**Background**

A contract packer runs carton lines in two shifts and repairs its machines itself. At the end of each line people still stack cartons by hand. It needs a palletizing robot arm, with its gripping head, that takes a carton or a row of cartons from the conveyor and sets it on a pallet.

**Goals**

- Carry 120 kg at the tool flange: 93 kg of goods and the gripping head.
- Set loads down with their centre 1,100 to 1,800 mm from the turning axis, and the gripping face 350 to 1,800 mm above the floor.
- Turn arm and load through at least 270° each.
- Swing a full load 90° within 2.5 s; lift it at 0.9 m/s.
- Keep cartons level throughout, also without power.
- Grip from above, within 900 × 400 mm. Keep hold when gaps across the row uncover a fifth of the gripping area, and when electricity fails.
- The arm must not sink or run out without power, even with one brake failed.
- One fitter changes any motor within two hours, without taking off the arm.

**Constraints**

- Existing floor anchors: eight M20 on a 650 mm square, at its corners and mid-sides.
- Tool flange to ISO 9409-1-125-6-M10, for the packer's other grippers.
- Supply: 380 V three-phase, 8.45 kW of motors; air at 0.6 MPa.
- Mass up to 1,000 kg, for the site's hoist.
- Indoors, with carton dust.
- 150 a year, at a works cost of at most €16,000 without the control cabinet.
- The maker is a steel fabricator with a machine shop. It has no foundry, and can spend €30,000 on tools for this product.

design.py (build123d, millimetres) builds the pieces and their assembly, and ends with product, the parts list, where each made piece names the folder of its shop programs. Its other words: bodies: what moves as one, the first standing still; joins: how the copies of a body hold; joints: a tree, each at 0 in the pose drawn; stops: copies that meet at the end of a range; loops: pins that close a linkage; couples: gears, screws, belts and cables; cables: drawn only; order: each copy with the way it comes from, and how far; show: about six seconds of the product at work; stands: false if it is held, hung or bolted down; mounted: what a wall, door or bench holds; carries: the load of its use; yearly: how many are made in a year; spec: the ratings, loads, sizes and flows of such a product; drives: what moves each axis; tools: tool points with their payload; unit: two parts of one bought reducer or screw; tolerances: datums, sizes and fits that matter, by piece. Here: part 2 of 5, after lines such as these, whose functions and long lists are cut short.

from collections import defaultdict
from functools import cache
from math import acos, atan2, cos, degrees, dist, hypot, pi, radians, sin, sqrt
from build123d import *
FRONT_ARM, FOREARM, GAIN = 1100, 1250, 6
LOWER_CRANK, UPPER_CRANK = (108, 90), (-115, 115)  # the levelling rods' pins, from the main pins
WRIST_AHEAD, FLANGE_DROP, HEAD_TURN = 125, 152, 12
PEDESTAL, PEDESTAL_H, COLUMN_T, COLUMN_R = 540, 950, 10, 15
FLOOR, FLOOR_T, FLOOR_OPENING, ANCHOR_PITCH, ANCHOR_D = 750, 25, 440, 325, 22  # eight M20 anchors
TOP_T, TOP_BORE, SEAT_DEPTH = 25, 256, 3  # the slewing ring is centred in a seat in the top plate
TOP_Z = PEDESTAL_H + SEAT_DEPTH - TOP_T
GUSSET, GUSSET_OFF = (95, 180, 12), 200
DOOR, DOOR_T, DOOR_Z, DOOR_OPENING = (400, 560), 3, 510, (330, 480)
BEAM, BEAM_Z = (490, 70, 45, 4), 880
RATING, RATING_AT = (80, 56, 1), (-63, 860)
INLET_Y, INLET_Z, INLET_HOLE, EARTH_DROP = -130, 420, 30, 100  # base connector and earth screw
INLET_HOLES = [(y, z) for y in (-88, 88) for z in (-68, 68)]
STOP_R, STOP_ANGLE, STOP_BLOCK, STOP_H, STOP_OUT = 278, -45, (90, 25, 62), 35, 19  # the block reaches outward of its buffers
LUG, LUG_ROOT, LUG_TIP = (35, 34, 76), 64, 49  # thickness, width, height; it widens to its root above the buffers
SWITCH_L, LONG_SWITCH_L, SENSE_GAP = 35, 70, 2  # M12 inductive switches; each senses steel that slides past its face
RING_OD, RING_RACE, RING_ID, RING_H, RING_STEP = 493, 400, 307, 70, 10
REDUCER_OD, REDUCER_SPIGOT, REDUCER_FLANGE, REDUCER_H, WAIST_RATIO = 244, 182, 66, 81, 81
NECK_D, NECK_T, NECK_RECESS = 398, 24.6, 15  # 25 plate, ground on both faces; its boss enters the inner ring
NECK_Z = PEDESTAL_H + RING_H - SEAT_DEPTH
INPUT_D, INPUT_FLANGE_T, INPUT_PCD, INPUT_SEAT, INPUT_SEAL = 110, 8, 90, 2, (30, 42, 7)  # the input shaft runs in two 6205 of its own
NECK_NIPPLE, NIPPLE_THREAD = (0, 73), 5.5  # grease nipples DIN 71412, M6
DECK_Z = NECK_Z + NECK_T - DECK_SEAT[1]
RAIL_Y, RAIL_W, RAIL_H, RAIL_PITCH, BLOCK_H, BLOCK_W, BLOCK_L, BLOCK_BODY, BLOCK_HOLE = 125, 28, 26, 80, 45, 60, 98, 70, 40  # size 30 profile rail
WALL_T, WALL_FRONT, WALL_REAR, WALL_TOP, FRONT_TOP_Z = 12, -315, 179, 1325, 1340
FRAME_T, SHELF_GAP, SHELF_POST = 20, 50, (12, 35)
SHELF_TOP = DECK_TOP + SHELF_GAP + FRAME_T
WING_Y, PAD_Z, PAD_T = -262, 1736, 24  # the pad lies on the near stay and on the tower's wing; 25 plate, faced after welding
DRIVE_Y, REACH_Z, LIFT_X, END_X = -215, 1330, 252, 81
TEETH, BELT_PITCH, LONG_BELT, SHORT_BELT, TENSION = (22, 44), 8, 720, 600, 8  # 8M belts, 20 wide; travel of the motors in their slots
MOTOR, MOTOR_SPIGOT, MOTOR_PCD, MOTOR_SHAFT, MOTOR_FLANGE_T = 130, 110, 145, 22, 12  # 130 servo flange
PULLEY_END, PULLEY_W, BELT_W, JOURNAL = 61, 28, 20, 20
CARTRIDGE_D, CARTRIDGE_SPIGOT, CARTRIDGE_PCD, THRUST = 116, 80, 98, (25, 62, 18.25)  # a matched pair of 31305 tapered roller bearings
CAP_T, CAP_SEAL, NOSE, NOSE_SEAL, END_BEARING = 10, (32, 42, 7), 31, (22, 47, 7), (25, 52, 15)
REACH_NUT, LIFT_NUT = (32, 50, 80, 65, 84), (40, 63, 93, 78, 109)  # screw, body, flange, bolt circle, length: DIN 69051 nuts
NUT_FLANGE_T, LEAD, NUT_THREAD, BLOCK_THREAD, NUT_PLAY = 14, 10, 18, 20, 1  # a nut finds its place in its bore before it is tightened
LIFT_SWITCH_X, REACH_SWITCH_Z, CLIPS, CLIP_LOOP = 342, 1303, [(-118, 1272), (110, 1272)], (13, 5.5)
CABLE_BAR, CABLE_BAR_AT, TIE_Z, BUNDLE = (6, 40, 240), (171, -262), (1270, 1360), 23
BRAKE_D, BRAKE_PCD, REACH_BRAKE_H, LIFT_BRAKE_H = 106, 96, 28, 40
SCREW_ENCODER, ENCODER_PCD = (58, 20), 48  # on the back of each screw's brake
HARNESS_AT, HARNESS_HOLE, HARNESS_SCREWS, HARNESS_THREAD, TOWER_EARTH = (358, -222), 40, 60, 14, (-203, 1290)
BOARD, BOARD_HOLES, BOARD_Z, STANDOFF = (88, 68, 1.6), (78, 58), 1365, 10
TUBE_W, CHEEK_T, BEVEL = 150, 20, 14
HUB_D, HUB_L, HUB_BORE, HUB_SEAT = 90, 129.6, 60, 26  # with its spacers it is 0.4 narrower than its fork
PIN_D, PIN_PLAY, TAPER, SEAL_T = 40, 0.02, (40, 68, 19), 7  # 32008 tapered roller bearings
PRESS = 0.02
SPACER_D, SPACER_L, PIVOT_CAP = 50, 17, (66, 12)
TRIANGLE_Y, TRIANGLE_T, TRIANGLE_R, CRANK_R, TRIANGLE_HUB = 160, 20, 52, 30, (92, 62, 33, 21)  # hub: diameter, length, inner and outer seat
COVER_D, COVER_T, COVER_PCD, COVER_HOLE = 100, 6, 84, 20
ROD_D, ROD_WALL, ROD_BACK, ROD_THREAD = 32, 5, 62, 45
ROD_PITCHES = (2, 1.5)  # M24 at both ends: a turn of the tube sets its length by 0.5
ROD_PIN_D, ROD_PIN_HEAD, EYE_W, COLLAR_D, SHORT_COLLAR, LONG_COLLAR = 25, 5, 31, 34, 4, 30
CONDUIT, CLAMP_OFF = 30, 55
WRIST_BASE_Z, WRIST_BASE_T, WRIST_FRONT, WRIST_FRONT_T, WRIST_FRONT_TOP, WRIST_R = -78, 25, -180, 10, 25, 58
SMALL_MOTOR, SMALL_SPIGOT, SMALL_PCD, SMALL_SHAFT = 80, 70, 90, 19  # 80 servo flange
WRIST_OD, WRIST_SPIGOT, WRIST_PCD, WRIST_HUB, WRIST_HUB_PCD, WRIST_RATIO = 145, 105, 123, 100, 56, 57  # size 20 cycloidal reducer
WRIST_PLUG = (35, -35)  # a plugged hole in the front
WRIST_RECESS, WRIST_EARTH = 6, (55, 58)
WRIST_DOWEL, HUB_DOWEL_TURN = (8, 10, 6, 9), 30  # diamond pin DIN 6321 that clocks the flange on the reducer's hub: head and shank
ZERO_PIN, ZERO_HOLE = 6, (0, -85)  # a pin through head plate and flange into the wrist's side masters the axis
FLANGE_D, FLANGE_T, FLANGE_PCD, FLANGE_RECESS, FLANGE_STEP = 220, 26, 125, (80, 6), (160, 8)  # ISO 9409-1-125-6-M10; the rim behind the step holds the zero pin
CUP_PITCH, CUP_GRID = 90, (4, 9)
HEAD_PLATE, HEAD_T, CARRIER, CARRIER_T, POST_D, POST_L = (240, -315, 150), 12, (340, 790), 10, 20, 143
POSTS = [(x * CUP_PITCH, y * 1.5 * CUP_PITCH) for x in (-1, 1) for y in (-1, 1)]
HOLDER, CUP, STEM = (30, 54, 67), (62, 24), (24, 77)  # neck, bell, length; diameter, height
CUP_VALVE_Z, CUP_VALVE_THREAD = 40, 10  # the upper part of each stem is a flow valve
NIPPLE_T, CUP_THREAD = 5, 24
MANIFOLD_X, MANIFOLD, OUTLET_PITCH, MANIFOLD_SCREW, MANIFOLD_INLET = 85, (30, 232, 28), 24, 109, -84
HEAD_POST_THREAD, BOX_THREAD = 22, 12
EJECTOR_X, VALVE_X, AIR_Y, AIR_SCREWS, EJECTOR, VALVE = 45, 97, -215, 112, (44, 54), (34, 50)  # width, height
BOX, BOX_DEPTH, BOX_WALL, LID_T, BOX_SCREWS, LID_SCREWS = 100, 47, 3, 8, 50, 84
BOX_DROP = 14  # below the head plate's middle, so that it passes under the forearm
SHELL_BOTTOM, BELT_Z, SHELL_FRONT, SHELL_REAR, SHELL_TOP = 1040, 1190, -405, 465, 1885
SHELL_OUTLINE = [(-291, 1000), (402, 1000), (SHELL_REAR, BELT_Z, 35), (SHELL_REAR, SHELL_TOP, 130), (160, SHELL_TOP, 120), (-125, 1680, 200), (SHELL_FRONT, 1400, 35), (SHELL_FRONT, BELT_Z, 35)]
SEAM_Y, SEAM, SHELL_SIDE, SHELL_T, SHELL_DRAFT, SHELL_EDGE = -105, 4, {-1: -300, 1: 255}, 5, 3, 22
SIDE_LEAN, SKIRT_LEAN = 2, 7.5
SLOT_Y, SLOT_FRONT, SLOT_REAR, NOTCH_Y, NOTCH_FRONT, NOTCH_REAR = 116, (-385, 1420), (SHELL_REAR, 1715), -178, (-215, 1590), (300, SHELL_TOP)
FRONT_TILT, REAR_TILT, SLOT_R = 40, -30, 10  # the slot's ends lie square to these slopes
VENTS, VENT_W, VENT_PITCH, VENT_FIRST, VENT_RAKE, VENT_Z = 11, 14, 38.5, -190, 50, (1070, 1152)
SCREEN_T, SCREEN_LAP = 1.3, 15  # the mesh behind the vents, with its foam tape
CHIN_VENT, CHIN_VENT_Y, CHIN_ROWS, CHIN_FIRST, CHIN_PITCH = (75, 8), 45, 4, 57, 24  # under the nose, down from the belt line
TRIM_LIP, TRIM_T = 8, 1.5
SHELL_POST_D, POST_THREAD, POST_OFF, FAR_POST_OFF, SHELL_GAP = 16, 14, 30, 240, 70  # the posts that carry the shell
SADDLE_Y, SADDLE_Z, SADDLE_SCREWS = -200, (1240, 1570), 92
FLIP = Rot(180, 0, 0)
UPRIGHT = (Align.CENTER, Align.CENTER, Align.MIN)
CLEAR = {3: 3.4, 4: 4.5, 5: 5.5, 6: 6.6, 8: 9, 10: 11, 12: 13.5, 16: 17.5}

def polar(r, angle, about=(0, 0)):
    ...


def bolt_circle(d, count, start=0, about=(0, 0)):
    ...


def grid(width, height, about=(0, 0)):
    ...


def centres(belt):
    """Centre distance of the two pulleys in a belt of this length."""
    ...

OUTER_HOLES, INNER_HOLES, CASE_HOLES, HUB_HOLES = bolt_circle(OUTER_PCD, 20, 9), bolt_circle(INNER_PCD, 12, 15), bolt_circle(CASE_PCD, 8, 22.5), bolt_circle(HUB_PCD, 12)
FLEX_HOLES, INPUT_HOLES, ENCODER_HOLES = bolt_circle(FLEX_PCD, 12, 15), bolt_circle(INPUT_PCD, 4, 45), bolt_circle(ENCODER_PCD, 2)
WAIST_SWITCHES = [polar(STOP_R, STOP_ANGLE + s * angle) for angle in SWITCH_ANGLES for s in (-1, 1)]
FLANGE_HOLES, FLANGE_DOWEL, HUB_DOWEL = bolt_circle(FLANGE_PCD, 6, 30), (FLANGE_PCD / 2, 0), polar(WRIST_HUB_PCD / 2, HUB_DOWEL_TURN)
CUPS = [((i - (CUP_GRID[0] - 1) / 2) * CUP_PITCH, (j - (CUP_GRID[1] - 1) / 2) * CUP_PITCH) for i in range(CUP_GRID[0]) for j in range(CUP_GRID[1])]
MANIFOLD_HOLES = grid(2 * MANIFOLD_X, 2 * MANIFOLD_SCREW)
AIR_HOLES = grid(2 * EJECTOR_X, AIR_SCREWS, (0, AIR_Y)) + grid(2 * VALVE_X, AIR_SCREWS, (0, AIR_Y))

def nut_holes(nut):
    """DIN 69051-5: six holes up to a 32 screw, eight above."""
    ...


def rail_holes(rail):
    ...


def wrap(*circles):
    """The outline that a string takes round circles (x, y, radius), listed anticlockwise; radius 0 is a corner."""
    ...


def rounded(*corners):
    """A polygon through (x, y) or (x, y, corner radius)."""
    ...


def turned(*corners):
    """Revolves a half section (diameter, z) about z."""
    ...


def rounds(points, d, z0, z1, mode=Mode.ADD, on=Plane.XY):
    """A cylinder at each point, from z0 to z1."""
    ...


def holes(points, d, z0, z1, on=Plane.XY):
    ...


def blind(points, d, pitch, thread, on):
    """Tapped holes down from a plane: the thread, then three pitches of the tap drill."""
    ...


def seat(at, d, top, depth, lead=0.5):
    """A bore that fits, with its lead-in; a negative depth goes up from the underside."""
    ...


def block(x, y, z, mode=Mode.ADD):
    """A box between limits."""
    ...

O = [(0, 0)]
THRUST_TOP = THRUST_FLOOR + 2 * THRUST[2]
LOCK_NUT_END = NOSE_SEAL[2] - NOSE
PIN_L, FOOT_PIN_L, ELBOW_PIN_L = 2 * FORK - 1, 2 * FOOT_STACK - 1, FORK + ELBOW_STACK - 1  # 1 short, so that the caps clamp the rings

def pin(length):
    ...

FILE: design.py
@cache
def make_elbow_pin():
    return pin(ELBOW_PIN_L)


# A pin's screws draw the cheeks in by 0.2 each, and clamp caps, cheeks, spacers, cones and the sleeve between the cones solid.
# The sleeve is faced to suit its bearings, which sets their preload. Its belly keeps it within 0.7 of the axis until the pin is in
SLEEVE_D = HUB_BORE - 1.4
HUB_SLEEVE_L, TRIANGLE_SLEEVE_L = HUB_L - 2 * HUB_SEAT, TRIANGLE_HUB[1] - sum(TRIANGLE_HUB[2:])
PIVOT_CAP_SECTION = [(CLEAR[12], 0), (SPACER_D, 0), (SPACER_D, 1), (PIVOT_CAP[0], 1), (PIVOT_CAP[0], PIVOT_CAP[1] - 2), (PIVOT_CAP[0] - 4, PIVOT_CAP[1]), (CLEAR[12], PIVOT_CAP[1])]


# Its chamfered end leads it through its seal and into the fork
SPACER_SECTION = [(PIN_D + 0.1, 0), (SPACER_D, 0), (SPACER_D, SPACER_L - 1.5), (SPACER_D - 3, SPACER_L), (PIN_D + 1.1, SPACER_L), (PIN_D + 0.1, SPACER_L - 0.5)]
SLEEVE_END = [(PIN_D + 0.1, 1), (PIN_D + 2.1, 0), (SPACER_D, 0), (SPACER_D, 2), (SLEEVE_D, 2)]


@cache
def make_pivot_spacer():
    with BuildPart() as part:
        turned(*SPACER_SECTION)
    return part.part


@cache
def make_pillow_spacer():
    """Between a foot cheek and its pillow block's cone. It is faced to suit the cheek's thickness, which sets the pair's preload."""
    with BuildPart() as part:
        turned(*SPACER_SECTION)
    return part.part


def cone_sleeve(length):
    with BuildPart() as part:
        turned(*SLEEVE_END, *((d, length - z) for d, z in SLEEVE_END[::-1]))
    return part.part


@cache
def make_hub_sleeve():
    return cone_sleeve(HUB_SLEEVE_L)


@cache
def make_triangle_sleeve():
    return cone_sleeve(TRIANGLE_SLEEVE_L)


@cache
def make_pivot_cap():
    with BuildPart() as part:
        turned(*PIVOT_CAP_SECTION)
    return part.part


# ---------------------------------------------------------------- levelling linkage


@cache
def make_triangle():
    with BuildPart() as part:
        extrude(wrap((0, 0, TRIANGLE_R), (*LOWER_CRANK, CRANK_R), (*UPPER_CRANK, CRANK_R)), TRIANGLE_T)
        extrude(wrap((-15, 72, 10), (38, 84, 10), (-52, 102, 10)), TRIANGLE_T, mode=Mode.SUBTRACT)
        holes(O, TAPER[1] + 2, 0, TRIANGLE_T)
        holes(bolt_circle(COVER_PCD, 8, 22.5), 6, 0, TRIANGLE_T)
        for crank in (LOWER_CRANK, UPPER_CRANK):
            seat(crank, ROD_PIN_D, TRIANGLE_T, TRIANGLE_T)
    return part.part


@cache
def make_triangle_cover():
    with BuildPart() as part:
        rounds(O, COVER_D, 0, COVER_T)
        holes(O, COVER_HOLE, 0, COVER_T)
        holes(bolt_circle(COVER_PCD, 8, 22.5), CLEAR[6], 0, COVER_T)
    return part.part


def rod(span):
    length = span - 2 * ROD_BACK
    with BuildPart() as part:
        rounds(O, ROD_D, 0, length)
        holes(O, ROD_D - 2 * ROD_WALL, 0, length)
        holes(O, 24, 0, ROD_THREAD)
        blind(O, 24, ROD_PITCHES[1], ROD_THREAD, Plane.XY.offset(length))
    return part.part


@cache
def make_lower_rod():
    return rod(FRONT_ARM)


@cache
def make_upper_rod():
    return rod(FOREARM)


def rod_pin_section(collar):
    """Its head lies below z = 0; the shank carries the rod end, the spacer and the plate, and is 1 shorter than they."""
    d, length = ROD_PIN_D - PIN_PLAY, EYE_W + collar + TRIANGLE_T - 1
    return [(COLLAR_D, -ROD_PIN_HEAD), (COLLAR_D, 0), (d, 0), (d, length - 0.5), (d - 1, length)]


ROD_PIN_THREAD = 22


def rod_pin(collar):
    section = rod_pin_section(collar)
    with BuildPart() as part:
        turned((0, -ROD_PIN_HEAD), *section, (0, section[-1][1]))
        blind(O, 12, 1.75, ROD_PIN_THREAD, Plane.XY.offset(section[-1][1]))
    return part.part


@cache
def make_rod_pin():
    return rod_pin(SHORT_COLLAR)


@cache
def make_long_rod_pin():
    return rod_pin(LONG_COLLAR)


def collar_section(length):
    return [(ROD_PIN_D + 0.1, 0), (COLLAR_D, 0), (COLLAR_D, length), (ROD_PIN_D + 1.1, length), (ROD_PIN_D + 0.1, length - 0.5)]


@cache
def make_rod_spacer():
    with BuildPart() as part:
        turned(*collar_section(SHORT_COLLAR))
    return part.part


@cache
def make_long_rod_spacer():
    with BuildPart() as part:
        turned(*collar_section(LONG_COLLAR))
    return part.part


# ---------------------------------------------------------------- wrist


ZERO_FACE, ZERO_DEPTH = Plane((-WRIST_AHEAD, WRIST_BASE_Z, CHEEK_T / 2), z_dir=(0, -1, 0)), 15


@cache
def make_wrist_side():
    with BuildPart() as part:
        extrude(wrap((WRIST_FRONT, WRIST_BASE_Z, 0), (-45, WRIST_BASE_Z, 0), (0, 0, WRIST_R), (*UPPER_CRANK, CRANK_R), (WRIST_FRONT, WRIST_FRONT_TOP, 0)), CHEEK_T)
        seat((0, 0), PIN_D, CHEEK_T, CHEEK_T)
        seat(UPPER_CRANK, ROD_PIN_D, CHEEK_T, CHEEK_T)
        holes(O, ZERO_PIN, -ZERO_DEPTH, 0, ZERO_FACE)
    return part.part


@cache
def make_wrist_front():
    half, low = TUBE_W / 2, WRIST_BASE_Z + WRIST_BASE_T
    with BuildPart() as part:
        extrude(rounded((-half, low), (half, low), (half, WRIST_FRONT_TOP), (62, WRIST_FRONT_TOP), (42, -15, 25), (-42, -15, 25), (-62, WRIST_FRONT_TOP), (-half, WRIST_FRONT_TOP)), WRIST_FRONT_T)
        holes([WRIST_PLUG], COVER_HOLE, 0, WRIST_FRONT_T)
    return part.part


@cache
def wrist_base_outline():
    half, front = TUBE_W / 2, WRIST_FRONT + WRIST_AHEAD
    return rounded((half, -half), (half, half), (front, half), (-half, 40, 20), (-half, -40, 20), (front, -half))


@cache
def make_wrist_base():
    """On the wrist's axis; the reducer's spigot enters from below and the motor's from above."""
    with BuildPart() as part:
        extrude(wrist_base_outline(), WRIST_BASE_T)
        seat((0, 0), SMALL_SPIGOT, WRIST_BASE_T, WRIST_BASE_T)
        seat((0, 0), WRIST_SPIGOT, 0, -WRIST_RECESS)
        holes([*bolt_circle(WRIST_PCD, 8, 22.5), WRIST_EARTH], 6, 0, WRIST_BASE_T)
        holes(bolt_circle(SMALL_PCD, 4, 45), 5, WRIST_RECESS, WRIST_BASE_T)
    return part.part


FLANGE_SECTION = [(20, FLANGE_RECESS[1]), (FLANGE_RECESS[0], FLANGE_RECESS[1]), (FLANGE_RECESS[0], 0.5), (FLANGE_RECESS[0] + 1, 0), (FLANGE_STEP[0] - 1, 0), (FLANGE_STEP[0], 0.5), FLANGE_STEP, (FLANGE_D, FLANGE_STEP[1]), (FLANGE_D, 10),
                  (WRIST_OD + 5, FLANGE_T), (WRIST_HUB + 1, FLANGE_T), (WRIST_HUB, FLANGE_T - 0.5), (WRIST_HUB, FLANGE_T - 3), (20, FLANGE_T - 3)]


@cache
def make_tool_flange():
    with BuildPart() as part:
        turned(*FLANGE_SECTION)
        holes(FLANGE_HOLES + [FLANGE_DOWEL], 10, 0, FLANGE_T)
        holes([HUB_DOWEL], WRIST_DOWEL[0], 0, FLANGE_T)
        holes([ZERO_HOLE], ZERO_PIN, 0, FLANGE_T)
        holes(bolt_circle(WRIST_HUB_PCD, 6), CLEAR[8], 0, FLANGE_T)
        holes(bolt_circle(WRIST_HUB_PCD, 6), 14, 0, 15)
    return part.part


# ---------------------------------------------------------------- suction head


@cache
def make_head_plate():
    width, near, far = HEAD_PLATE
    with BuildPart() as part:
        extrude(rounded((-width / 2, near, 20), (width / 2, near, 20), (width / 2, far, 10), (-width / 2, far, 10)), HEAD_T)
        seat((0, 0), FLANGE_RECESS[0], HEAD_T, HEAD_T)
        holes(FLANGE_HOLES + POSTS, CLEAR[10], 0, HEAD_T)
        holes([FLANGE_DOWEL], 10, 0, HEAD_T)
        holes([ZERO_HOLE], 8, 0, HEAD_T)
        holes([(s * MANIFOLD_X, MANIFOLD_INLET) for s in (-1, 1)], 18, 0, HEAD_T)
        holes(MANIFOLD_HOLES, 5, 0, HEAD_T)
        holes(AIR_HOLES, 4, 0, HEAD_T)
        blind([(s * BOX_SCREWS / 2, HEAD_T / 2) for s in (-1, 1)], 5, 0.8, BOX_THREAD, Plane.XZ.offset(-near))
    return part.part


RING_SECTION = [(70, 0), (FLANGE_RECESS[0] + 0.08, 0), (FLANGE_RECESS[0] + 0.08, HEAD_T - 1), (FLANGE_RECESS[0] - 0.04, HEAD_T - 0.5), (FLANGE_RECESS[0] - 0.04, HEAD_T + 4.5), (FLANGE_RECESS[0] - 1, HEAD_T + 5), (70, HEAD_T + 5)]


@cache
def make_centring_ring():
    with BuildPart() as part:
        turned(*RING_SECTION)
    return part.part


@cache
def make_head_post():
    with BuildPart() as part:
        rounds(O, POST_D, 0, POST_L)
        blind(O, 10, 1.5, HEAD_POST_THREAD, Plane.XY.offset(POST_L))
        blind(O, 10, 1.5, HEAD_POST_THREAD, Plane.XY.rotated((180, 0, 0)))
    return part.part


@cache
def make_cup_carrier():
    cells = [((i - 1) * CUP_PITCH, (j - 3.5) * CUP_PITCH) for i in range(CUP_GRID[0] - 1) for j in range(CUP_GRID[1] - 1)]
    with BuildPart() as part:
        with BuildSketch():
            RectangleRounded(*CARRIER, 20)
        extrude(amount=CARRIER_T)
        holes([c for c in cells if c not in POSTS], 56, 0, CARRIER_T)  # lightening holes
        holes(CUPS, 13, 0, CARRIER_T)
        holes(POSTS, CLEAR[10], 0, CARRIER_T)
    return part.part


HOLDER_BORE, HOLDER_TUBE, HOLDER_THREAD, HOLDER_END = 10.2, 18, CUP_THREAD + 4, NIPPLE_T - HOLDER[2]
# A moulded bell round a tube that is tapped M12 for the stem and the cup: the outside from the top down, then the hollow and the tube
HOLDER_OUTSIDE = [(HOLDER_BORE, 0), (HOLDER[0] - 1, 0), (HOLDER[0], -30), (HOLDER[1] - 0.4, 8 - HOLDER[2]), (HOLDER[1], -HOLDER[2])]
HOLDER_HOLLOW = [(HOLDER[1] - 6, -HOLDER[2]), (HOLDER[1] - 6.4, 7 - HOLDER[2]), (HOLDER[0] - 6, -31), (HOLDER[0] - 7, -4), (HOLDER_TUBE + 1.3, -4), (HOLDER_TUBE, HOLDER_END), (HOLDER_BORE, HOLDER_END)]


@cache
def make_cup_holder():
    with BuildPart() as part:
        turned(*HOLDER_OUTSIDE, *HOLDER_HOLLOW)
        holes(O, 12, -HOLDER_THREAD, 0)
        holes(O, 12, HOLDER_END, HOLDER_END + HOLDER_THREAD)
    return part.part


# ---------------------------------------------------------------- shell and board


def wall_plane(a, b, side, inset=0):
    """The drafted face that stands on the outline's side from a to b."""
    out = Vector(b[1] - a[1], 0, a[0] - b[0]).normalized() * cos(radians(SHELL_DRAFT)) + Vector(0, side * sin(radians(SHELL_DRAFT)), 0)
    return Plane(Vector(a[0], SEAM_Y, a[1]) - out * inset, z_dir=out)


@cache
def shell_body(side, inset, past=0):
    """The solid of the near (-1) or far (1) half, so far inside its skin; it runs so far past the seam."""
    face = SHELL_SIDE[side]
    with BuildPart() as part:
        block((-600, 600), (SEAM_Y - side * past, face + side * 50), (1000, 2000))
        walls = [wall_plane(a, b, side, inset) for a, b in zip(SHELL_OUTLINE[1:], SHELL_OUTLINE[2:] + SHELL_OUTLINE[:1])]
        for wall in walls:
            split(bisect_by=wall, keep=Keep.BOTTOM)
        for x, z, r in SHELL_OUTLINE[2:]:
            fillet(part.edges().filter_by(lambda e: abs(e.tangent_at(0.5).Y) > 0.9).sort_by_distance((x, SEAM_Y, z))[0], r - inset)
        for lean in (SIDE_LEAN, -SKIRT_LEAN):
            out = Vector(0, side * cos(radians(lean)), sin(radians(lean)))
            split(bisect_by=Plane(Vector(0, face, BELT_Z) - out * inset, z_dir=out), keep=Keep.BOTTOM)
        fillet(part.edges().sort_by_distance((0, face, BELT_Z))[0], 60 - inset)
        rim = [e for e in part.edges() if all(side * (v.Y - face) > -40 for v in e.vertices()) and e.center().Z > 1010 and not (e.length > 700 and abs(e.center().Z - BELT_Z) < 10)]
        fillet(rim, SHELL_EDGE - inset)
    return part.part


SLOTS = {1: (SLOT_Y, (SLOT_FRONT, FRONT_TILT), (SLOT_REAR, REAR_TILT)), -1: (NOTCH_Y, (NOTCH_FRONT, FRONT_TILT), (NOTCH_REAR, FRONT_TILT))}


def slot(side, grow=0):
    """What is routed from a half for the arms, from the seam to the slot's edge."""
    edge, (front, front_tilt), (rear, rear_tilt) = SLOTS[side]
    edge, front, rear = edge + side * grow, polar(-grow, front_tilt, front), polar(grow, rear_tilt, rear)
    outline = rounded(polar(100, front_tilt + 90, front), polar(-80, front_tilt + 90, front), (150, 1600), polar(-80, rear_tilt + 90, rear), polar(100, rear_tilt + 90, rear), (200, 2100))
    with BuildPart() as part:
        extrude(Plane.XZ.offset(-edge) * outline, 400, dir=(0, -side, 0))
        fillet([part.edges().sort_by(lambda e: (e.center() - Vector(x, edge, z)).length)[0] for x, z in (front, rear)], SLOT_R + grow)
    return part.part


def on_shell(x, side, off, z, inset=0):
    """A place on the shell's front or rear wall, so far from the seam: z points out, x away from the seam."""
    out = Vector(x / abs(x) * cos(radians(SHELL_DRAFT)), side * sin(radians(SHELL_DRAFT)), 0)
    away = Vector(-x / abs(x) * sin(radians(SHELL_DRAFT)), side * cos(radians(SHELL_DRAFT)), 0)
    return Plane(Vector(x, SEAM_Y, z) + away * off / cos(radians(SHELL_DRAFT)) - out * inset, away, out)


# Where the shell is screwed on: wall, half, distance from the seam, height
SHELL_SCREWS = [(SHELL_FRONT, -1, POST_OFF, 1215), (SHELL_REAR, -1, POST_OFF, 1215), (SHELL_REAR, -1, POST_OFF, 1690),
                (SHELL_FRONT, 1, POST_OFF, 1215), (SHELL_REAR, 1, POST_OFF, 1215), (SHELL_REAR, 1, FAR_POST_OFF, 1690)]
SADDLES = [on_shell(SHELL_REAR, -1, SEAM_Y - SADDLE_Y, z) for z in SADDLE_Z]
SADDLE_HOLES = [(s * SADDLE_SCREWS / 2, 0) for s in (-1, 1)]
SKIRT = Plane((0, SHELL_SIDE[-1], BELT_Z), (1, 0, 0), (0, -cos(radians(SKIRT_LEAN)), -sin(radians(SKIRT_LEAN))))
VENT_LINES = [[(VENT_FIRST + k * VENT_PITCH + rake, z - BELT_Z) for rake, z in zip((0, VENT_RAKE), VENT_Z)] for k in range(VENTS)]
CHIN = Plane((SHELL_FRONT, 0, BELT_Z), (0, 0, -1), (-1, 0, 0))  # the vents under the nose run level
CHIN_VENTS = [(CHIN_FIRST + k * CHIN_PITCH, s * CHIN_VENT_Y) for k in range(CHIN_ROWS) for s in (-1, 1)]


def shell_half(side):
    with BuildPart() as part:
        add(shell_body(side, 0))
        add(shell_body(side, SHELL_T, 2), mode=Mode.SUBTRACT)
        split(bisect_by=Plane.XY.offset(SHELL_BOTTOM))
        split(bisect_by=Plane((0, SEAM_Y + side * SEAM / 2, 0), z_dir=(0, side, 0)))
        add(slot(side), mode=Mode.SUBTRACT)
        for screw in (s for s in SHELL_SCREWS if s[1] == side):
            holes(O, 8, -2 * SHELL_T, 1, on_shell(*screw))
        if side < 0:
            for saddle in SADDLES:
                holes(SADDLE_HOLES, CLEAR[6], -2 * SHELL_T, 1, saddle)
            with BuildSketch(SKIRT.offset(1)):
                for a, b in VENT_LINES:
                    SlotCenterPoint(((a[0] + b[0]) / 2, (a[1] + b[1]) / 2), b, VENT_W)
            extrude(amount=-2 * SHELL_T, mode=Mode.SUBTRACT)
        else:
            with BuildSketch(CHIN):
                with Locations(*CHIN_VENTS):
                    SlotOverall(*CHIN_VENT, rotation=90)
            extrude(amount=-150, mode=Mode.SUBTRACT)
    return part.part


@cache
def make_near_shell():
    return shell_half(-1)


@cache
def make_far_shell():
    return shell_half(1)


@cache
def make_signal_board():
    with BuildPart() as part:
        Box(*BOARD, align=UPRIGHT)
        holes(grid(*BOARD_HOLES), 3.2, 0, BOARD[2])
    return part.part


# ---------------------------------------------------------------- bought parts

# Their outsides and mounting faces only

HEADS = {3: 5.5, 4: 7, 5: 8.5, 6: 10, 8: 13, 10: 16, 12: 18, 16: 24}
KEYS = {3: 2.5, 4: 3, 5: 4, 6: 5, 8: 6, 10: 8, 12: 10, 16: 14}
WASHER_T = 1.6
GAP = 0.05  # between the fixed and the moving part of a unit


def socket(across, top, depth):
    with BuildSketch(Plane.XY.offset(top - depth)) as sketch:
        RegularPolygon(across / 2, 6, major_radius=False)
    extrude(sketch.sketch, depth, mode=Mode.SUBTRACT)


@cache
def cap_screw(d, length):
    with BuildPart() as part:
        turned((0, -length), (d - 1, -length), (d, 0.5 - length), (d, 0), (HEADS[d], 0), (HEADS[d], 0.9 * d), (HEADS[d] - 0.2 * d, d), (0, d))
        socket(KEYS[d], d, 0.55 * d)
    return part.part


@cache
def button_screw(length):
    with BuildPart() as part:
        turned((0, -length), (5, -length), (6, 0.5 - length), (6, 0), (10.5, 0), (10.5, 0.6), (8.6, 2.1), (5, 3.3), (0, 3.3))
        socket(4, 3.3, 2)
    return part.part


@cache
def set_screw():
    with BuildPart() as part:
        turned((0, -10), (3.8, -10), (5, -9.4), (5, 0), (0, 0))
        socket(2.5, 0, 2.3)
    return part.part


@cache
def nut(d, across, height):
    with BuildPart() as part:
        with BuildSketch():
            RegularPolygon(across / 2, 6, major_radius=False)
            Circle(d / 2, mode=Mode.SUBTRACT)
        extrude(amount=height)
    return part.part


@cache
def hex_bolt(length):
    with BuildPart() as part:
        add(nut(8, 13, 5.3))
        turned((0, -length), (6.8, -length), (8, 0.6 - length), (8, 5.3), (0, 5.3))
    return part.part


@cache
def grease_nipple():
    with BuildPart() as part:
        add(nut(6, 7, 3))
        turned((2, -NIPPLE_THREAD), (6, -NIPPLE_THREAD), (6, 3), (4.5, 4.5), (4.5, 6), (6.5, 7.5), (5, 10), (2, 10))
    return part.part


@cache
def o_ring(bore, cord):
    with BuildPart() as part:
        Torus((bore + cord) / 2, cord / 2)
    return part.part


@cache
def cover_plug():
    with BuildPart() as part:
        turned((0, -3), (COVER_HOLE + 0.4, -3), (COVER_HOLE + 0.4, 0), (COVER_HOLE + 3, 0), (COVER_HOLE + 2, 1), (0, 1))
    return part.part


@cache
def locating_pin(size, diamond):
    """Its shank is n6 and its head g6; the diamond one is relieved along y, where the other pin or the spigot stands."""
    head, height, shank, length = size
    lead, land, ridge = head / 4, head / 8, 0.35 * head
    with BuildPart() as part:
        turned((0, -length), (shank - 1, -length), (shank + PRESS, 1 - length), (shank + PRESS, 0), (head - PIN_PLAY, 0), (head - PIN_PLAY, height - lead), (head - 0.54 * lead, height), (0, height))
        if diamond:
            for s in (-1, 1):
                extrude(rounded((-head / 2, s * land), (0, s * ridge), (head / 2, s * land), (head / 2, s * head), (-head / 2, s * head)), height, mode=Mode.SUBTRACT)
    return part.part


@cache
def sleeve(bore, outside, height):
    with BuildPart() as part:
        rounds(O, outside, 0, height)
        holes(O, bore, 0, height)
    return part.part


@cache
def dowel(d, length):
    with BuildPart() as part:
        rounds(O, d, 0, length)
        chamfer(part.edges().filter_by(GeomType.CIRCLE), d / 10)
    return part.part


@cache
def grooved_pin():
    """Its lower half swells beside its grooves."""
    with BuildPart() as part:
        add(dowel(10, 2 * HEAD_T))
        rounds(O, 10.06, 1, HEAD_T - 1)
    return part.part


@cache
def bearing_ring(size, inner):
    bore, outside, width = size
    part_at, gap = (bore + outside) / 2 - 1, 0 if inner else GAP
    race = [(part_at + 2 * gap, 0), (part_at + 2 * gap, 0.2 * width - gap), (part_at + 7 + 2 * gap, 0.35 * width - gap), (part_at + 7 + 2 * gap, 0.65 * width + gap), (part_at + 2 * gap, 0.8 * width + gap), (part_at + 2 * gap, width)]
    with BuildPart() as part:
        turned(*race, (bore if inner else outside, width), (bore if inner else outside, 0))
    return part.part


RING_NIPPLES = [Plane((x, y, RING_H / 2), z_dir=(x, y, 0)) for x, y in bolt_circle(RING_OD, 4)]


@cache
def slewing_ring(inner):
    gap = 0 if inner else GAP
    race = [(RING_RACE + 2 * gap, 22 - gap), (RING_RACE + 20 + 2 * gap, 30 - gap), (RING_RACE + 20 + 2 * gap, 40 + gap), (RING_RACE + 2 * gap, 48 + gap)]
    low, high, back = (RING_STEP, RING_H, RING_ID) if inner else (0, RING_H - RING_STEP, RING_OD)
    with BuildPart() as part:
        turned((back, low), (race[0][0], low), *race, (race[0][0], high), (back, high))
        holes(*((INNER_HOLES, 12, RING_H - 30, RING_H) if inner else (OUTER_HOLES, 18, 0, RING_H)))
        for face in RING_NIPPLES * (not inner):
            holes(O, 6, -10, 0, face)
    return part.part


def key(d, z0, z1):
    """A 6 x 6 parallel key (DIN 6885) in a shaft, toward +x."""
    block((0, d / 2 + 2.5), (-3, 3), (z0, z1))


def keyway(d, z0, z1):
    holes(O, d, z0, z1)
    block((0, d / 2 + 2.8), (-3, 3), (z0, z1), Mode.SUBTRACT)


CORD, FACE_RING, SPIGOT_RING = 3, (110, 0.8), (177, 74)  # the reducer's O-rings: bore and height


@cache
def waist_reducer_shaft():
    bore, z = FACE_RING
    with BuildPart() as part:
        turned((0, 0), (bore, 0), (bore, z + CORD / 2), (bore + 8, z + CORD / 2), (bore + 8, 0), (170, 0), (170, 20), (190, 25), (190, 55), (160, 60), (160, REDUCER_H), (40 + 2 * GAP, REDUCER_H), (40 + 2 * GAP, 70), (56, 70), (56, 34), (0, 34))
        holes(HUB_HOLES, 12, 0, 24)
    return part.part


@cache
def waist_reducer_case():
    bore, z = SPIGOT_RING
    with BuildPart() as part:
        turned((170.1, 6), (205, 6), (205, 40), (REDUCER_OD, 40), (REDUCER_OD, REDUCER_FLANGE), (REDUCER_SPIGOT, REDUCER_FLANGE), (REDUCER_SPIGOT, z - 2), (bore, z - 2), (bore, z + 2), (REDUCER_SPIGOT, z + 2),
               (REDUCER_SPIGOT, REDUCER_H - 1), (REDUCER_SPIGOT - 2, REDUCER_H), (160.1, REDUCER_H), (160.1, 60.05), (190.1, 55.05), (190.1, 24.95), (170.1, 19.95))
        holes(CASE_HOLES, 12, 40, REDUCER_FLANGE)
    return part.part


WAIST_INPUT_TOP, INPUT_SHOULDER = SHELF_TOP - PULLEY_END + PULLEY_W - PEDESTAL_H, NECK_Z + NECK_T - INPUT_SEAT - PEDESTAL_H


@cache
def waist_reducer_input():
    land, journal, low = INPUT_SEAL[0], END_BEARING[0] + 0.01, WAIST_INPUT_TOP - PULLEY_W  # k5
    with BuildPart() as part:
        turned((0, 34.1), (55.9, 34.1), (55.9, 69.9), (40, 69.9), (40, REDUCER_H), (land, REDUCER_H), (land, INPUT_SHOULDER - 0.5), (land - 1, INPUT_SHOULDER), (journal, INPUT_SHOULDER),
               (journal, low - 0.5), (journal - 1, low), (JOURNAL, low), (JOURNAL, WAIST_INPUT_TOP), (0, WAIST_INPUT_TOP))
        key(JOURNAL, WAIST_INPUT_TOP - PULLEY_W + 3, WAIST_INPUT_TOP - 3)
    return part.part


WRIST_CASE_H = FLANGE_DROP + WRIST_BASE_Z - FLANGE_T - 3
WRIST_HUB_Z = -WRIST_CASE_H - 6

@cache
def wrist_reducer_case():
    with BuildPart() as part:
        turned((60, 5), (WRIST_SPIGOT - 1, 5), (WRIST_SPIGOT, 4.5), (WRIST_SPIGOT, 0), (WRIST_OD, 0), (WRIST_OD, -WRIST_CASE_H), (WRIST_HUB + 0.1, -WRIST_CASE_H), (WRIST_HUB + 0.1, -30.05), (108.1, -27.05), (108.1, -12.95), (WRIST_HUB + 0.1, -9.95), (WRIST_HUB + 0.1, -3.95), (60, -3.95))
        holes(bolt_circle(WRIST_PCD, 8, 22.5), CLEAR[6], -WRIST_CASE_H, 0)
        holes(bolt_circle(WRIST_PCD, 8, 22.5), 11, -WRIST_CASE_H, -32)
    return part.part


@cache
def wrist_reducer_hub():
    with BuildPart() as part:
        turned((0, WRIST_HUB_Z), (WRIST_HUB, WRIST_HUB_Z), (WRIST_HUB, -30), (108, -27), (108, -13), (WRIST_HUB, -10), (WRIST_HUB, -4), (32.1, -4), (32.1, -14.9), (40.1, -14.9), (40.1, -28.1), (0, -28.1))
        holes(bolt_circle(WRIST_HUB_PCD, 6), 8, WRIST_HUB_Z, WRIST_HUB_Z + 15)
        holes([HUB_DOWEL], WRIST_DOWEL[2], WRIST_HUB_Z, WRIST_HUB_Z + WRIST_DOWEL[3] + 1)
    return part.part


@cache
def wrist_reducer_input():
    with BuildPart() as part:
        turned((0, -28), (40, -28), (40, -15), (32, -15), (32, 15), (0, 15))
        keyway(SMALL_SHAFT, -11, 15)
    return part.part


# Servomotors: square, spigot, bolt circle, its holes, shaft, shaft length, body length
MOTORS = {"Reach": (MOTOR, MOTOR_SPIGOT, MOTOR_PCD, 9, MOTOR_SHAFT, 58, 175), "Waist": (MOTOR, MOTOR_SPIGOT, MOTOR_PCD, 9, MOTOR_SHAFT, 58, 220),
          "Lift": (MOTOR, MOTOR_SPIGOT, MOTOR_PCD, 9, MOTOR_SHAFT, 58, 245), "Wrist": (SMALL_MOTOR, SMALL_SPIGOT, SMALL_PCD, 6, SMALL_SHAFT, 35, 160)}


def motor_sockets(name):
    """The power and the encoder plug: their planes lie on the cable's outlet. On the reach motor they point up."""
    square, *_, length = MOTORS[name]
    if name == "Reach":
        return [Plane((0, square / 2 + 20, z), z_dir=(0, 1, 0)) for z in (length - 70, length - 25)]
    return [Plane((x * square, -0.12 * square, length + 20), z_dir=(0, 0, 1)) for x in (0.15, -0.15)]


@cache
def motor_case(name):
    square, spigot, pcd, hole, shaft, _, length = MOTORS[name]
    body = 0.76 * length
    with BuildPart() as part:
        extrude(rounded(*((*p, 0.08 * square) for p in bolt_circle(square * sqrt(2), 4, 45))), MOTOR_FLANGE_T)
        with BuildSketch():
            Rectangle(square, square)
            Rectangle(pcd - 2 * hole, pcd - 2 * hole, rotation=45, mode=Mode.INTERSECT)
        extrude(amount=body)
        rounds(O, 0.7 * square, body, length)  # the encoder's cover
        rounds(O, spigot, -3, 0)
        for plug in motor_sockets(name):
            rounds(O, 0.18 * square + 2, -42 if name == "Reach" else -20, 0, on=plug)
        holes(bolt_circle(pcd, 4, 45), hole, 0, MOTOR_FLANGE_T)
        holes(O, shaft + 2 * GAP, -3, body)
        holes(O, square / 2 + 2 * GAP, 20 - GAP, body - 20 + GAP)
    return part.part


@cache
def motor_shaft(name):
    square, *_, shaft, out, length = MOTORS[name]
    with BuildPart() as part:
        rounds(O, shaft, -out, 0.76 * length - 1)
        rounds(O, square / 2, 20, 0.76 * length - 20)
        key(shaft, 2 - out, 22 - out)
    return part.part


def pulley_d(teeth):
    return teeth * BELT_PITCH / pi - 1.4


def set_screw_face(bore):
    return Plane((bore / 2 + 12.5, 0, PULLEY_W / 2), z_dir=(1, 0, 0))


@cache
def pulley(teeth, bore):
    d = pulley_d(teeth)
    with BuildPart() as part:
        with BuildSketch():
            Circle(d / 2)
            with PolarLocations(d / 2 - 0.8, teeth):
                Circle(2.6, mode=Mode.SUBTRACT)
        extrude(amount=PULLEY_W)
        if teeth == TEETH[1]:  # the plain one enters its belt as the motor goes in
            rounds(O, d + 8, 0, 2)
            rounds(O, d + 8, PULLEY_W - 2, PULLEY_W)
        keyway(bore, 0, PULLEY_W)
        holes(O, 5, -11, 0, set_screw_face(bore))
        holes(O, 5.5, 0, d, set_screw_face(bore))
    return part.part


@cache
def belt(length):
    small, large = (pulley_d(t) / 2 for t in TEETH)
    with BuildPart() as part:
        extrude(wrap((0, 0, large + 2.5), (centres(length), 0, small + 2.5)), BELT_W)
        extrude(wrap((0, 0, large), (centres(length), 0, small)), BELT_W, mode=Mode.SUBTRACT)
    return part.part


REACH_SPINDLE, LIFT_SPINDLE = (REACH_NUT[0], END_X - WALL_FRONT, REACH_BRAKE_H), (LIFT_NUT[0], PAD_Z + PAD_T - SHELF_TOP, LIFT_BRAKE_H)
KEY_L, MAGNET_THREAD = 20, 8


def screw_tip(spindle):
    return spindle[1] + FRAME_T + spindle[2] - 2


def key_seats(spindle):
    """For the pulley and for the brake."""
    return [4 - PULLEY_END, spindle[1] + FRAME_T + 3]


@cache
def ball_screw(spindle):
    """From the face of the plate that carries its fixed bearing; the ball track runs out ahead of the cap's seal."""
    (d, length, _), tip = spindle, screw_tip(spindle)
    with BuildPart() as part:
        rounds(O, d, THRUST_TOP + CAP_T + 2, length)
        rounds(O, CAP_SEAL[0], THRUST_TOP, length)
        rounds(O, THRUST[0], LOCK_NUT_END, length)
        rounds(O, NOSE_SEAL[0], PULLEY_W - PULLEY_END, length)
        rounds(O, END_BEARING[0] + 0.01, length, length + END_BEARING[2])  # k5
        rounds(O, JOURNAL, -PULLEY_END, tip)
        holes(O, 6, tip - MAGNET_THREAD - 2, tip)
        for z in key_seats(spindle):
            block((JOURNAL / 2 - 3.5, JOURNAL), (-3, 3), (z, z + KEY_L), Mode.SUBTRACT)
    return part.part


@cache
def loose_key():
    with BuildPart() as part:
        block((JOURNAL / 2 - 3.5, JOURNAL / 2 + 2.5), (-3 - PRESS / 2, 3 + PRESS / 2), (0, KEY_L))
    return part.part


@cache
def ball_nut(size):
    screw, body, flange, _, length = size
    with BuildPart() as part:
        rounds(O, flange, 0, NUT_FLANGE_T)
        rounds(O, body, NUT_FLANGE_T - length, 0)
        holes(O, screw + 2 * GAP, -length, length)
        holes(nut_holes(size), CLEAR[8], 0, NUT_FLANGE_T)
    return part.part


@cache
def brake(fixed, height):
    gap = GAP if fixed else 0
    disc = [(36 + 2 * gap, 2), (36 + 2 * gap, 6 - gap), (84 + 2 * gap, 6 - gap), (84 + 2 * gap, 11 + gap), (36 + 2 * gap, 11 + gap), (36 + 2 * gap, height - 2)]
    with BuildPart() as part:
        if fixed:
            turned((disc[0][0], 0), *disc[1:-1], (disc[0][0], height), (BRAKE_D, height), (BRAKE_D, 0))
            holes(bolt_circle(BRAKE_PCD, 3, 60), CLEAR[5], 0, height)
            holes(ENCODER_HOLES, 3, height - 8, height)
        else:
            turned((0, 2), *disc, (0, height - 2))
            keyway(JOURNAL, 0, height)
    return part.part


@cache
def screw_encoder():
    d, height = SCREW_ENCODER
    with BuildPart() as part:
        turned((20, 0), (d, 0), (d, height - 1), (d - 2, height), (0, height), (0, 5), (20, 5))
        holes(ENCODER_HOLES, CLEAR[3], 0, height)
    return part.part


@cache
def encoder_magnet():
    with BuildPart() as part:
        add(nut(6, 13, 6))
        rounds(O, 6, -MAGNET_THREAD, 6)
    return part.part


def rail_section(gap=0):
    half = RAIL_W / 2 + gap
    side = [(half - 1, 0), (half, 1), (half, 9 + gap), (half - 4, 13 + gap), (half - 4, 16 - gap), (half, 20 - gap), (half, RAIL_H + gap)]
    return Plane.YZ * rounded(*side, *((-y, z) for y, z in side[::-1]))


@cache
def rail(size, tapped):
    with BuildPart() as part:
        extrude(rail_section(), size[0] / 2, both=True)
        if tapped:
            holes(rail_holes(size), 8, 0, 15)
        else:
            holes(rail_holes(size), CLEAR[8], 0, RAIL_H)
            holes(rail_holes(size), 14, RAIL_H - 12, RAIL_H)
    return part.part


@cache
def rail_block():
    with BuildPart() as part:
        block((-BLOCK_BODY / 2, BLOCK_BODY / 2), (-BLOCK_W / 2, BLOCK_W / 2), (6, BLOCK_H))
        block((-BLOCK_L / 2, BLOCK_L / 2), (1 - BLOCK_W / 2, BLOCK_W / 2 - 1), (6, BLOCK_H - 2))  # end caps with wipers
        extrude(rail_section(GAP), BLOCK_L, both=True, mode=Mode.SUBTRACT)
        holes(grid(BLOCK_HOLE, BLOCK_HOLE), 8, BLOCK_H - 11, BLOCK_H)
    return part.part


@cache
def buffer(size):
    d, height, stud = size
    with BuildPart() as part:
        turned((0, -12), (stud, -12), (stud, 0), (d, 0), (d, height - 3), (d - 6, height), (0, height))
    return part.part


@cache
def switch(length):
    """An M12 inductive switch; it senses at z = 0."""
    with BuildPart() as part:
        rounds(O, 12, -length, 0)
    return part.part


@cache
def rod_end(inner):
    """Its pin runs along z and its shank along +x."""
    gap = 0 if inner else GAP
    race = [(35 + 2 * gap, -7 - gap), (44 + 2 * gap, -3 - gap), (44 + 2 * gap, 3 + gap), (35 + 2 * gap, 7 + gap)]
    with BuildPart() as part:
        if inner:
            turned((ROD_PIN_D, -EYE_W / 2), (35, -EYE_W / 2), *race, (35, EYE_W / 2), (ROD_PIN_D, EYE_W / 2))
        else:
            turned((62, -12), (race[0][0], -12), *race, (race[0][0], 12), (62, 12), (64, 10), (64, -10))
            rounds(O, 23.9, 26, 36, on=Plane.YZ)
            rounds(O, 24, 36, 94, on=Plane.YZ)
    return part.part


@cache
def rod_clamp():
    """A band round the rod (along z), a stem along +x, and a band round both conduits."""
    with BuildPart() as part:
        with BuildSketch():
            Circle(ROD_D / 2 + 2.5)
            with Locations((CLAMP_OFF, 0)):
                SlotOverall(2 * CONDUIT + 7, CONDUIT + 6, rotation=90)
        extrude(amount=7, both=True)
        rounds(O, 12, ROD_D / 2, CLAMP_OFF - CONDUIT / 2 - 1, on=Plane.YZ)
        with BuildSketch():
            Circle(ROD_D / 2)
            with Locations((CLAMP_OFF, 0)):
                SlotOverall(2 * CONDUIT + 3, CONDUIT + 2, rotation=90)
        extrude(amount=7, both=True, mode=Mode.SUBTRACT)
    return part.part


@cache
def saddle():
    half = CONDUIT + 2
    with BuildPart() as part:
        block((-SADDLE_SCREWS / 2 - 8, SADDLE_SCREWS / 2 + 8), (-10, 10), (0, 2))
        extrude(Plane.XZ * rounded((-half - 2, 0), (half + 2, 0), (half + 2, CONDUIT + 5, 16), (-half - 2, CONDUIT + 5, 16)), 10, both=True)
        extrude(Plane.XZ * rounded((-half, 0), (half, 0), (half, CONDUIT + 3, 14), (-half, CONDUIT + 3, 14)), 10, both=True, mode=Mode.SUBTRACT)
        holes(SADDLE_HOLES, CLEAR[6], 0, 2)
    return part.part


GLAND, GLAND_L = 46, 30  # M40, across flats
INLET_OUTLETS, ELBOW_OUTLET, ELBOW_DEPTH = [(x, -55 - GLAND_L, 34) for x in (-58, 0, 58)], (24 + GLAND_L, 0, 32), 52
POWER_SOCKET, SIGNAL_SOCKET, AIR_INLET, SOCKET_BACK = 27, -27, (65, 0), 58


def gland(on, bore):
    """Its outlet lies on the plane."""
    with BuildSketch(on) as sketch:
        RegularPolygon(GLAND / 2, 6, major_radius=False, rotation=30)
    extrude(sketch.sketch, -GLAND_L)
    holes(O, bore, -GLAND_L - 10, 0, on)


@cache
def base_connector():
    with BuildPart() as part:
        extrude(rounded(*((x, y, 6) for x, y in ((-100, -80), (100, -80), (100, 80), (-100, 80)))), 5)
        extrude(rounded(*((x, y, 4) for x, y in ((-86, -55), (86, -55), (86, 55), (-86, 55)))), 64)
        for y in (POWER_SOCKET, SIGNAL_SOCKET):  # size 24B sockets for the cabinet's power and signal cables
            block((-80, 40), (y - 21.5, y + 21.5), (64, 78))
            block((-74, 34), (y - 17, y + 17), (68, 78), Mode.SUBTRACT)
        rounds([AIR_INLET], 27, 64, 82)  # the air inlet, G1/2
        holes([AIR_INLET], 19, 68, 82)
        for outlet in INLET_OUTLETS:
            gland(Plane(outlet, (1, 0, 0), (0, -1, 0)), CONDUIT)
        block((-80, 80), (-49, 49), (5, SOCKET_BACK), Mode.SUBTRACT)
        holes(O, INLET_HOLE, 0, 5)
        holes(INLET_HOLES, CLEAR[6], 0, 5)
    return part.part


@cache
def turret_connector():
    """Hangs under the deck, with its outlet toward +x; it grips the hybrid cable, whose cores run on to their plugs."""
    with BuildPart() as part:
        block((-24, 24), (-38, 38), (0, 4))
        block((-24, 24), (-24, 24), (0, 58))
        gland(Plane(ELBOW_OUTLET, (0, 1, 0), (1, 0, 0)), 28)
        holes(O, HARNESS_HOLE, 0, ELBOW_DEPTH)
        holes([(0, s * HARNESS_SCREWS / 2) for s in (-1, 1)], CLEAR[6], 0, 4)
    return part.part


@cache
def p_clip():
    off, r = CLIP_LOOP
    with BuildPart() as part:
        block((-6, 6), (-off, 6), (0, 1.5))
        rounds([(-off, r)], 2 * r, -6, 6, on=Plane.YZ)
        holes([(-off, r)], 2 * r - 2.5, -6, 6, Plane.YZ)
        holes(O, CLEAR[5], 0, 1.5)
    return part.part


@cache
def cable_tie():
    """Round the cable bar and the bundle beside it."""
    t, width, _ = CABLE_BAR
    with BuildPart() as part:
        block((-t / 2 - 1.2, t / 2 + BUNDLE + 1.2), (-width / 2 - 1.2, width / 2 + 1.2), (-2.4, 2.4))
        block((-t / 2, t / 2 + BUNDLE), (-width / 2, width / 2), (-2.4, 2.4), Mode.SUBTRACT)
    return part.part


@cache
def grommet(hole, length):
    d = hole + 0.4
    with BuildPart() as part:
        turned((d - 5, -length), (d, -length), (d, 0), (d + 4, 0), (d + 4, 2), (d - 5, 2))
    return part.part


@cache
def earth_lug():
    with BuildPart() as part:
        rounds(O, 12, 0, 1)
        block((0, 24), (-3, 3), (0, 1))
        rounds([(0, 3.6)], 7, 12, 24, on=Plane.YZ)
        holes(O, 6.4, 0, 1)
    return part.part


@cache
def standoff():
    with BuildPart() as part:
        add(nut(3, 5.5, STANDOFF))
        rounds(O, 3, -6, STANDOFF - 7)
    return part.part


@cache
def cup_stem():
    d, top = STEM[0], CUP_VALVE_Z
    with BuildPart() as part:
        turned((5, -CARRIER_T - CUP_THREAD), (12, -CARRIER_T - CUP_THREAD), (12, 0), (d, 0), (d, top), (12, top), (12, top - CUP_VALVE_THREAD - 2), (5, top - CUP_VALVE_THREAD - 2))
        add(nut(12, d, 8))
    return part.part


@cache
def cup_valve():
    """Drawn open; the rush of air through a cup that doesn't seal shuts it down to a 0.7 orifice"""
    d, height = STEM[0], STEM[1] - CUP_VALVE_Z
    with BuildPart() as part:
        turned((5, -CUP_VALVE_THREAD), (12, -CUP_VALVE_THREAD), (12, 0), (d - 3, 0), (d - 3, height - 22), (14, height - 18), (14, height), (5, height))
        add(nut(12, d - 3, 8))
    return part.part


CUP_NECK = (17.5, 9)


@cache
def cup_nipple():
    """The cup is buttoned over its barb; a key in its bore turns it."""
    (d, neck), top = CUP_NECK, NIPPLE_T + CUP_THREAD
    with BuildPart() as part:
        turned((5, -neck - 2), (d + 3, -neck - 2), (d + 6, -neck), (d, -neck), (d, 0), (d + 6, 0), (d + 6, NIPPLE_T), (12, NIPPLE_T), (12, top), (5, top))
        socket(5, 3 - neck, 5)
    return part.part


@cache
def suction_cup():
    (d, height), (bore, neck) = CUP, CUP_NECK
    with BuildPart() as part:
        turned((bore, 0), (d - 10, 0), (d - 6, -6), (d - 14, -12), (d, 2 - height), (d, -height), (d - 4, -height), (d - 22, -13), (bore + 8, -neck), (bore, -neck))
    return part.part


@cache
def manifold():
    width, length, height = MANIFOLD
    with BuildPart() as part:
        block((-width / 2, width / 2), (-length / 2, length / 2), (-height, 0))
        outlets = [((k - CUP_GRID[1] // 2) * OUTLET_PITCH, -18) for k in range(CUP_GRID[1])]
        rounds(outlets, 14, -width / 2 - 3, width / 2 + 3, on=Plane.YZ)
        rounds([(0, MANIFOLD_INLET)], 17, 0, HEAD_T + 3)
        holes(outlets, 6, -width, width, Plane.YZ)
        holes([(0, -18)], 12, -100, 100, Plane.XZ)
        holes([(0, MANIFOLD_INLET)], 12, -18, HEAD_T + 3)
        holes([(0, s * MANIFOLD_SCREW) for s in (-1, 1)], CLEAR[5], -height, 0)
    return part.part


@cache
def air_unit(width, height):
    """An ejector or a valve on its foot, with a silencer or coil on top."""
    with BuildPart() as part:
        block((-width / 2, width / 2), (-AIR_SCREWS / 2 - 6, AIR_SCREWS / 2 + 6), (0, 4))
        block((-width / 2, width / 2), (-AIR_SCREWS / 2 + 9, AIR_SCREWS / 2 - 9), (0, height - 20))
        rounds([(0, 22), (0, -22)], width - 6, 0, height)
        holes([(0, s * AIR_SCREWS / 2) for s in (-1, 1)], CLEAR[4], 0, 4)
    return part.part


BOX_BOSS = 11
BOX_PORTS, BOX_HOLES = [(x, 40) for x in (-24, -8, 8, 24)], [(s * BOX_SCREWS / 2, BOX_DROP) for s in (-1, 1)]


@cache
def junction_box():
    with BuildPart() as part:
        with BuildSketch():
            RectangleRounded(BOX, BOX, 5)
        extrude(amount=BOX_DEPTH)
        block((BOX_WALL - BOX / 2, BOX / 2 - BOX_WALL), (BOX_WALL - BOX / 2, BOX / 2 - BOX_WALL), (BOX_WALL, BOX_DEPTH), Mode.SUBTRACT)
        rounds(grid(LID_SCREWS, LID_SCREWS), 12, 0, BOX_DEPTH)
        rounds(grid(*BOARD_HOLES), 7, 0, BOX_BOSS)
        rounds([(0, 28)], 26, -BOX / 2 - 14, -BOX / 2 + 1, on=Plane.XZ)  # cable gland
        holes([(0, 28)], 16, -BOX, -BOX / 2 + BOX_WALL, Plane.XZ)
        holes(BOX_PORTS, 6, 0, BOX_WALL)
        holes(grid(LID_SCREWS, LID_SCREWS), 4, BOX_DEPTH - 10, BOX_DEPTH)
        holes(grid(*BOARD_HOLES), 3, BOX_WALL, BOX_BOSS)
        holes(BOX_HOLES, CLEAR[5], 0, BOX_WALL)
    return part.part


@cache
def junction_lid():
    with BuildPart() as part:
        with BuildSketch():
            RectangleRounded(BOX, BOX, 5)
        extrude(amount=LID_T)
        block((-34, 34), (-46, 46), (0, LID_T - BOX_WALL), Mode.SUBTRACT)
        holes(grid(LID_SCREWS, LID_SCREWS), CLEAR[4], 0, LID_T)
        holes(grid(LID_SCREWS, LID_SCREWS), 8, LID_T - 4, LID_T)
    return part.part


@cache
def vent_screen():
    (x0, y0), (x1, y1), lap = VENT_LINES[0][0], VENT_LINES[-1][1], SCREEN_LAP
    with BuildPart() as part:
        block((x0 - lap, x1 + lap), (y0 - lap, y1 + lap), (-SCREEN_T, 0))
    return part.part


@cache
def edge_trim(side):
    """A rubber channel on the slot's edge; the near half's runs on down the seam."""
    with BuildPart() as zone:
        add(slot(side, TRIM_LIP))
        if side < 0:
            block((-600, 600), (SEAM_Y - SEAM / 2 - TRIM_LIP, SEAM_Y + SEAM), (1000, 2000))
    with BuildPart() as part:
        add(shell_body(side, -TRIM_T, 2))
        add(shell_body(side, SHELL_T + TRIM_T, 4), mode=Mode.SUBTRACT)
        split(bisect_by=Plane.XY.offset(SHELL_BOTTOM))
        split(bisect_by=Plane((0, SEAM_Y + SEAM / 2 - 0.2 * (side < 0), 0), z_dir=(0, side, 0)))
        add(zone.part, mode=Mode.INTERSECT)
        add(slot(side, -TRIM_T), mode=Mode.SUBTRACT)
        add(shell_half(side), mode=Mode.SUBTRACT)
    return part.part


# ---------------------------------------------------------------- layout: where each copy stands, on which body, and in which order it goes in

AT, BODIES, JOINS = defaultdict(list), defaultdict(list), []
X, Y, Z = Vector(1, 0, 0), Vector(0, 1, 0), Vector(0, 0, 1)
BODIES["base"] = []


def place(piece, body, *places):
    """Adds copies of a piece to a body, and gives their names."""
    names = [f"{piece}-{len(AT[piece]) + k + 1}" for k in range(len(places))]
    AT[piece] += places
    BODIES[body] += names
    return names


def spots(frame, points, z, turn=Pos()):
    return [frame * Pos(x, y, z) * turn for x, y in points]


def up(frame):
    return frame.z_axis.direction


def vec(v):
    return [round(c, 5) for c in v]


def put(names, way=None, travel=150, path=None):
    """A step of assembly; without a way, the copies come down their own z."""
    if path:
        return {"put": names, "path": [vec(move) for move in path]}
    piece, _, number = names[0].rpartition("-")
    return {"put": names, "from": vec(up(AT[piece][int(number) - 1]) if way is None else way), "travel": travel}


def fit(piece, body, *places, way=None, travel=150, path=None):
    return put(place(piece, body, *places), way, travel, path)


def group(name, *steps):
    return {"group": name, "steps": [{"put": steps[0]["put"]}, *steps[1:]]}


def join(kind, step, *others):
    """Joins what a step puts in to other copies."""
    JOINS.extend([name, other, kind] for name in step["put"] for other in others)
    return step


def weld(step, *others):
    return join("weld", step, *others)


def beside(pin=(0, 0), y=0, angle=0):
    """A frame in the arm's plane: x along the angle, z toward the near side."""
    return Plane((pin[0], y, pin[1]), (cos(radians(angle)), 0, sin(radians(angle))), (0, -1, 0)).location


def across(x, y=0, z=0):
    return Plane.YZ.shift_origin((0, y, z)).offset(x).location


def nipple(body, at):
    return fit("Grease nipple", body, at, travel=30)


def bearing(name, frame, inside, outside, pressed_to=None, travel=80):
    """A bearing goes down into its seat; frame is its lower face. One ring is pressed, or both are clamped."""
    inner, outer = place(f"{name} inner ring", inside, frame), place(f"{name} outer ring", outside, frame)
    if pressed_to:
        JOINS.append([*(outer if pressed_to in BODIES[outside] else inner), pressed_to, "press"])
    return put(inner + outer, travel=travel)


WORLD = Pos()

# Pedestal
STOP = Rot(0, 0, STOP_ANGLE) * Pos(STOP_R, 0, TOP_Z + TOP_T)
DOOR_FRAME = beside((0, DOOR_Z), -PEDESTAL / 2)
INLET = across(PEDESTAL / 2, INLET_Y, INLET_Z)
BASE_EARTH = INLET * Pos(0, -EARTH_DROP, -COLUMN_T) * FLIP * Rot(0, 0, -90)
THROUGH_DOOR = [-X * 200, -Y * 300]
GUSSETS = [Rot(0, 0, turn) * beside((PEDESTAL / 2, FLOOR_T), y + GUSSET[2] / 2) for turn in (0, 90, 180, 270) for y in (-GUSSET_OFF, GUSSET_OFF)]
ORDER = [
    {"put": place("Floor plate", "base", WORLD)},
    weld(fit("Near column half", "base", Plane((0, -PEDESTAL / 2, FLOOR_T), -X, Y).location, way=Z), "Floor plate-1"),
    weld(fit("Far column half", "base", beside((0, FLOOR_T), PEDESTAL / 2), way=Y, travel=400), "Floor plate-1", "Near column half-1"),
    *(weld(fit("Gusset", "base", at, way=Z), "Floor plate-1", "Near column half-1" if at.position.Y < 0 else "Far column half-1") for at in GUSSETS),
    weld(fit("Lifting beam", "base", Plane((-BEAM[0] / 2, (PEDESTAL + BEAM[2]) / 2, BEAM_Z), Z, X).location, way=Y), "Far column half-1"),
    weld(fit("Top plate", "base", Pos(0, 0, TOP_Z)), "Near column half-1", "Far column half-1"),
    weld(fit("Stop block", "base", STOP * Pos(STOP_OUT, 0, 0)), "Top plate-1"),
    fit("Limit switch", "base", *spots(WORLD, WAIST_SWITCHES, DECK_Z - LUG[2] - SENSE_GAP)),
    fit("Switch nut", "base", *spots(WORLD, WAIST_SWITCHES, TOP_Z + TOP_T)),
    *(fit("Waist buffer", "base", STOP * Pos(0, s * STOP_BLOCK[1] / 2, STOP_H) * Rot(-90 * s, 0, 0), travel=40) for s in (-1, 1)),
    join("glue", fit("Rating plate", "base", across(PEDESTAL / 2, *RATING_AT)), "Near column half-1"),
    fit("Base connector", "base", INLET),
    fit("Connector screw, thread lock", "base", *spots(INLET, INLET_HOLES, 5)),
    fit("Earth lug", "base", BASE_EARTH, path=THROUGH_DOOR),
    fit("Earth screw", "base", BASE_EARTH * Pos(0, 0, 1), path=THROUGH_DOOR),
]

# Waist. The neck plate is dialled true to the ring before its screws are tightened. The reducer's shaft has no pilot:
# its screws are tightened last, from below, once the ring has carried the turret round
WAIST, NECK, INPUT = Pos(0, 0, PEDESTAL_H), Pos(0, 0, NECK_Z), Pos(0, 0, NECK_Z + NECK_T)
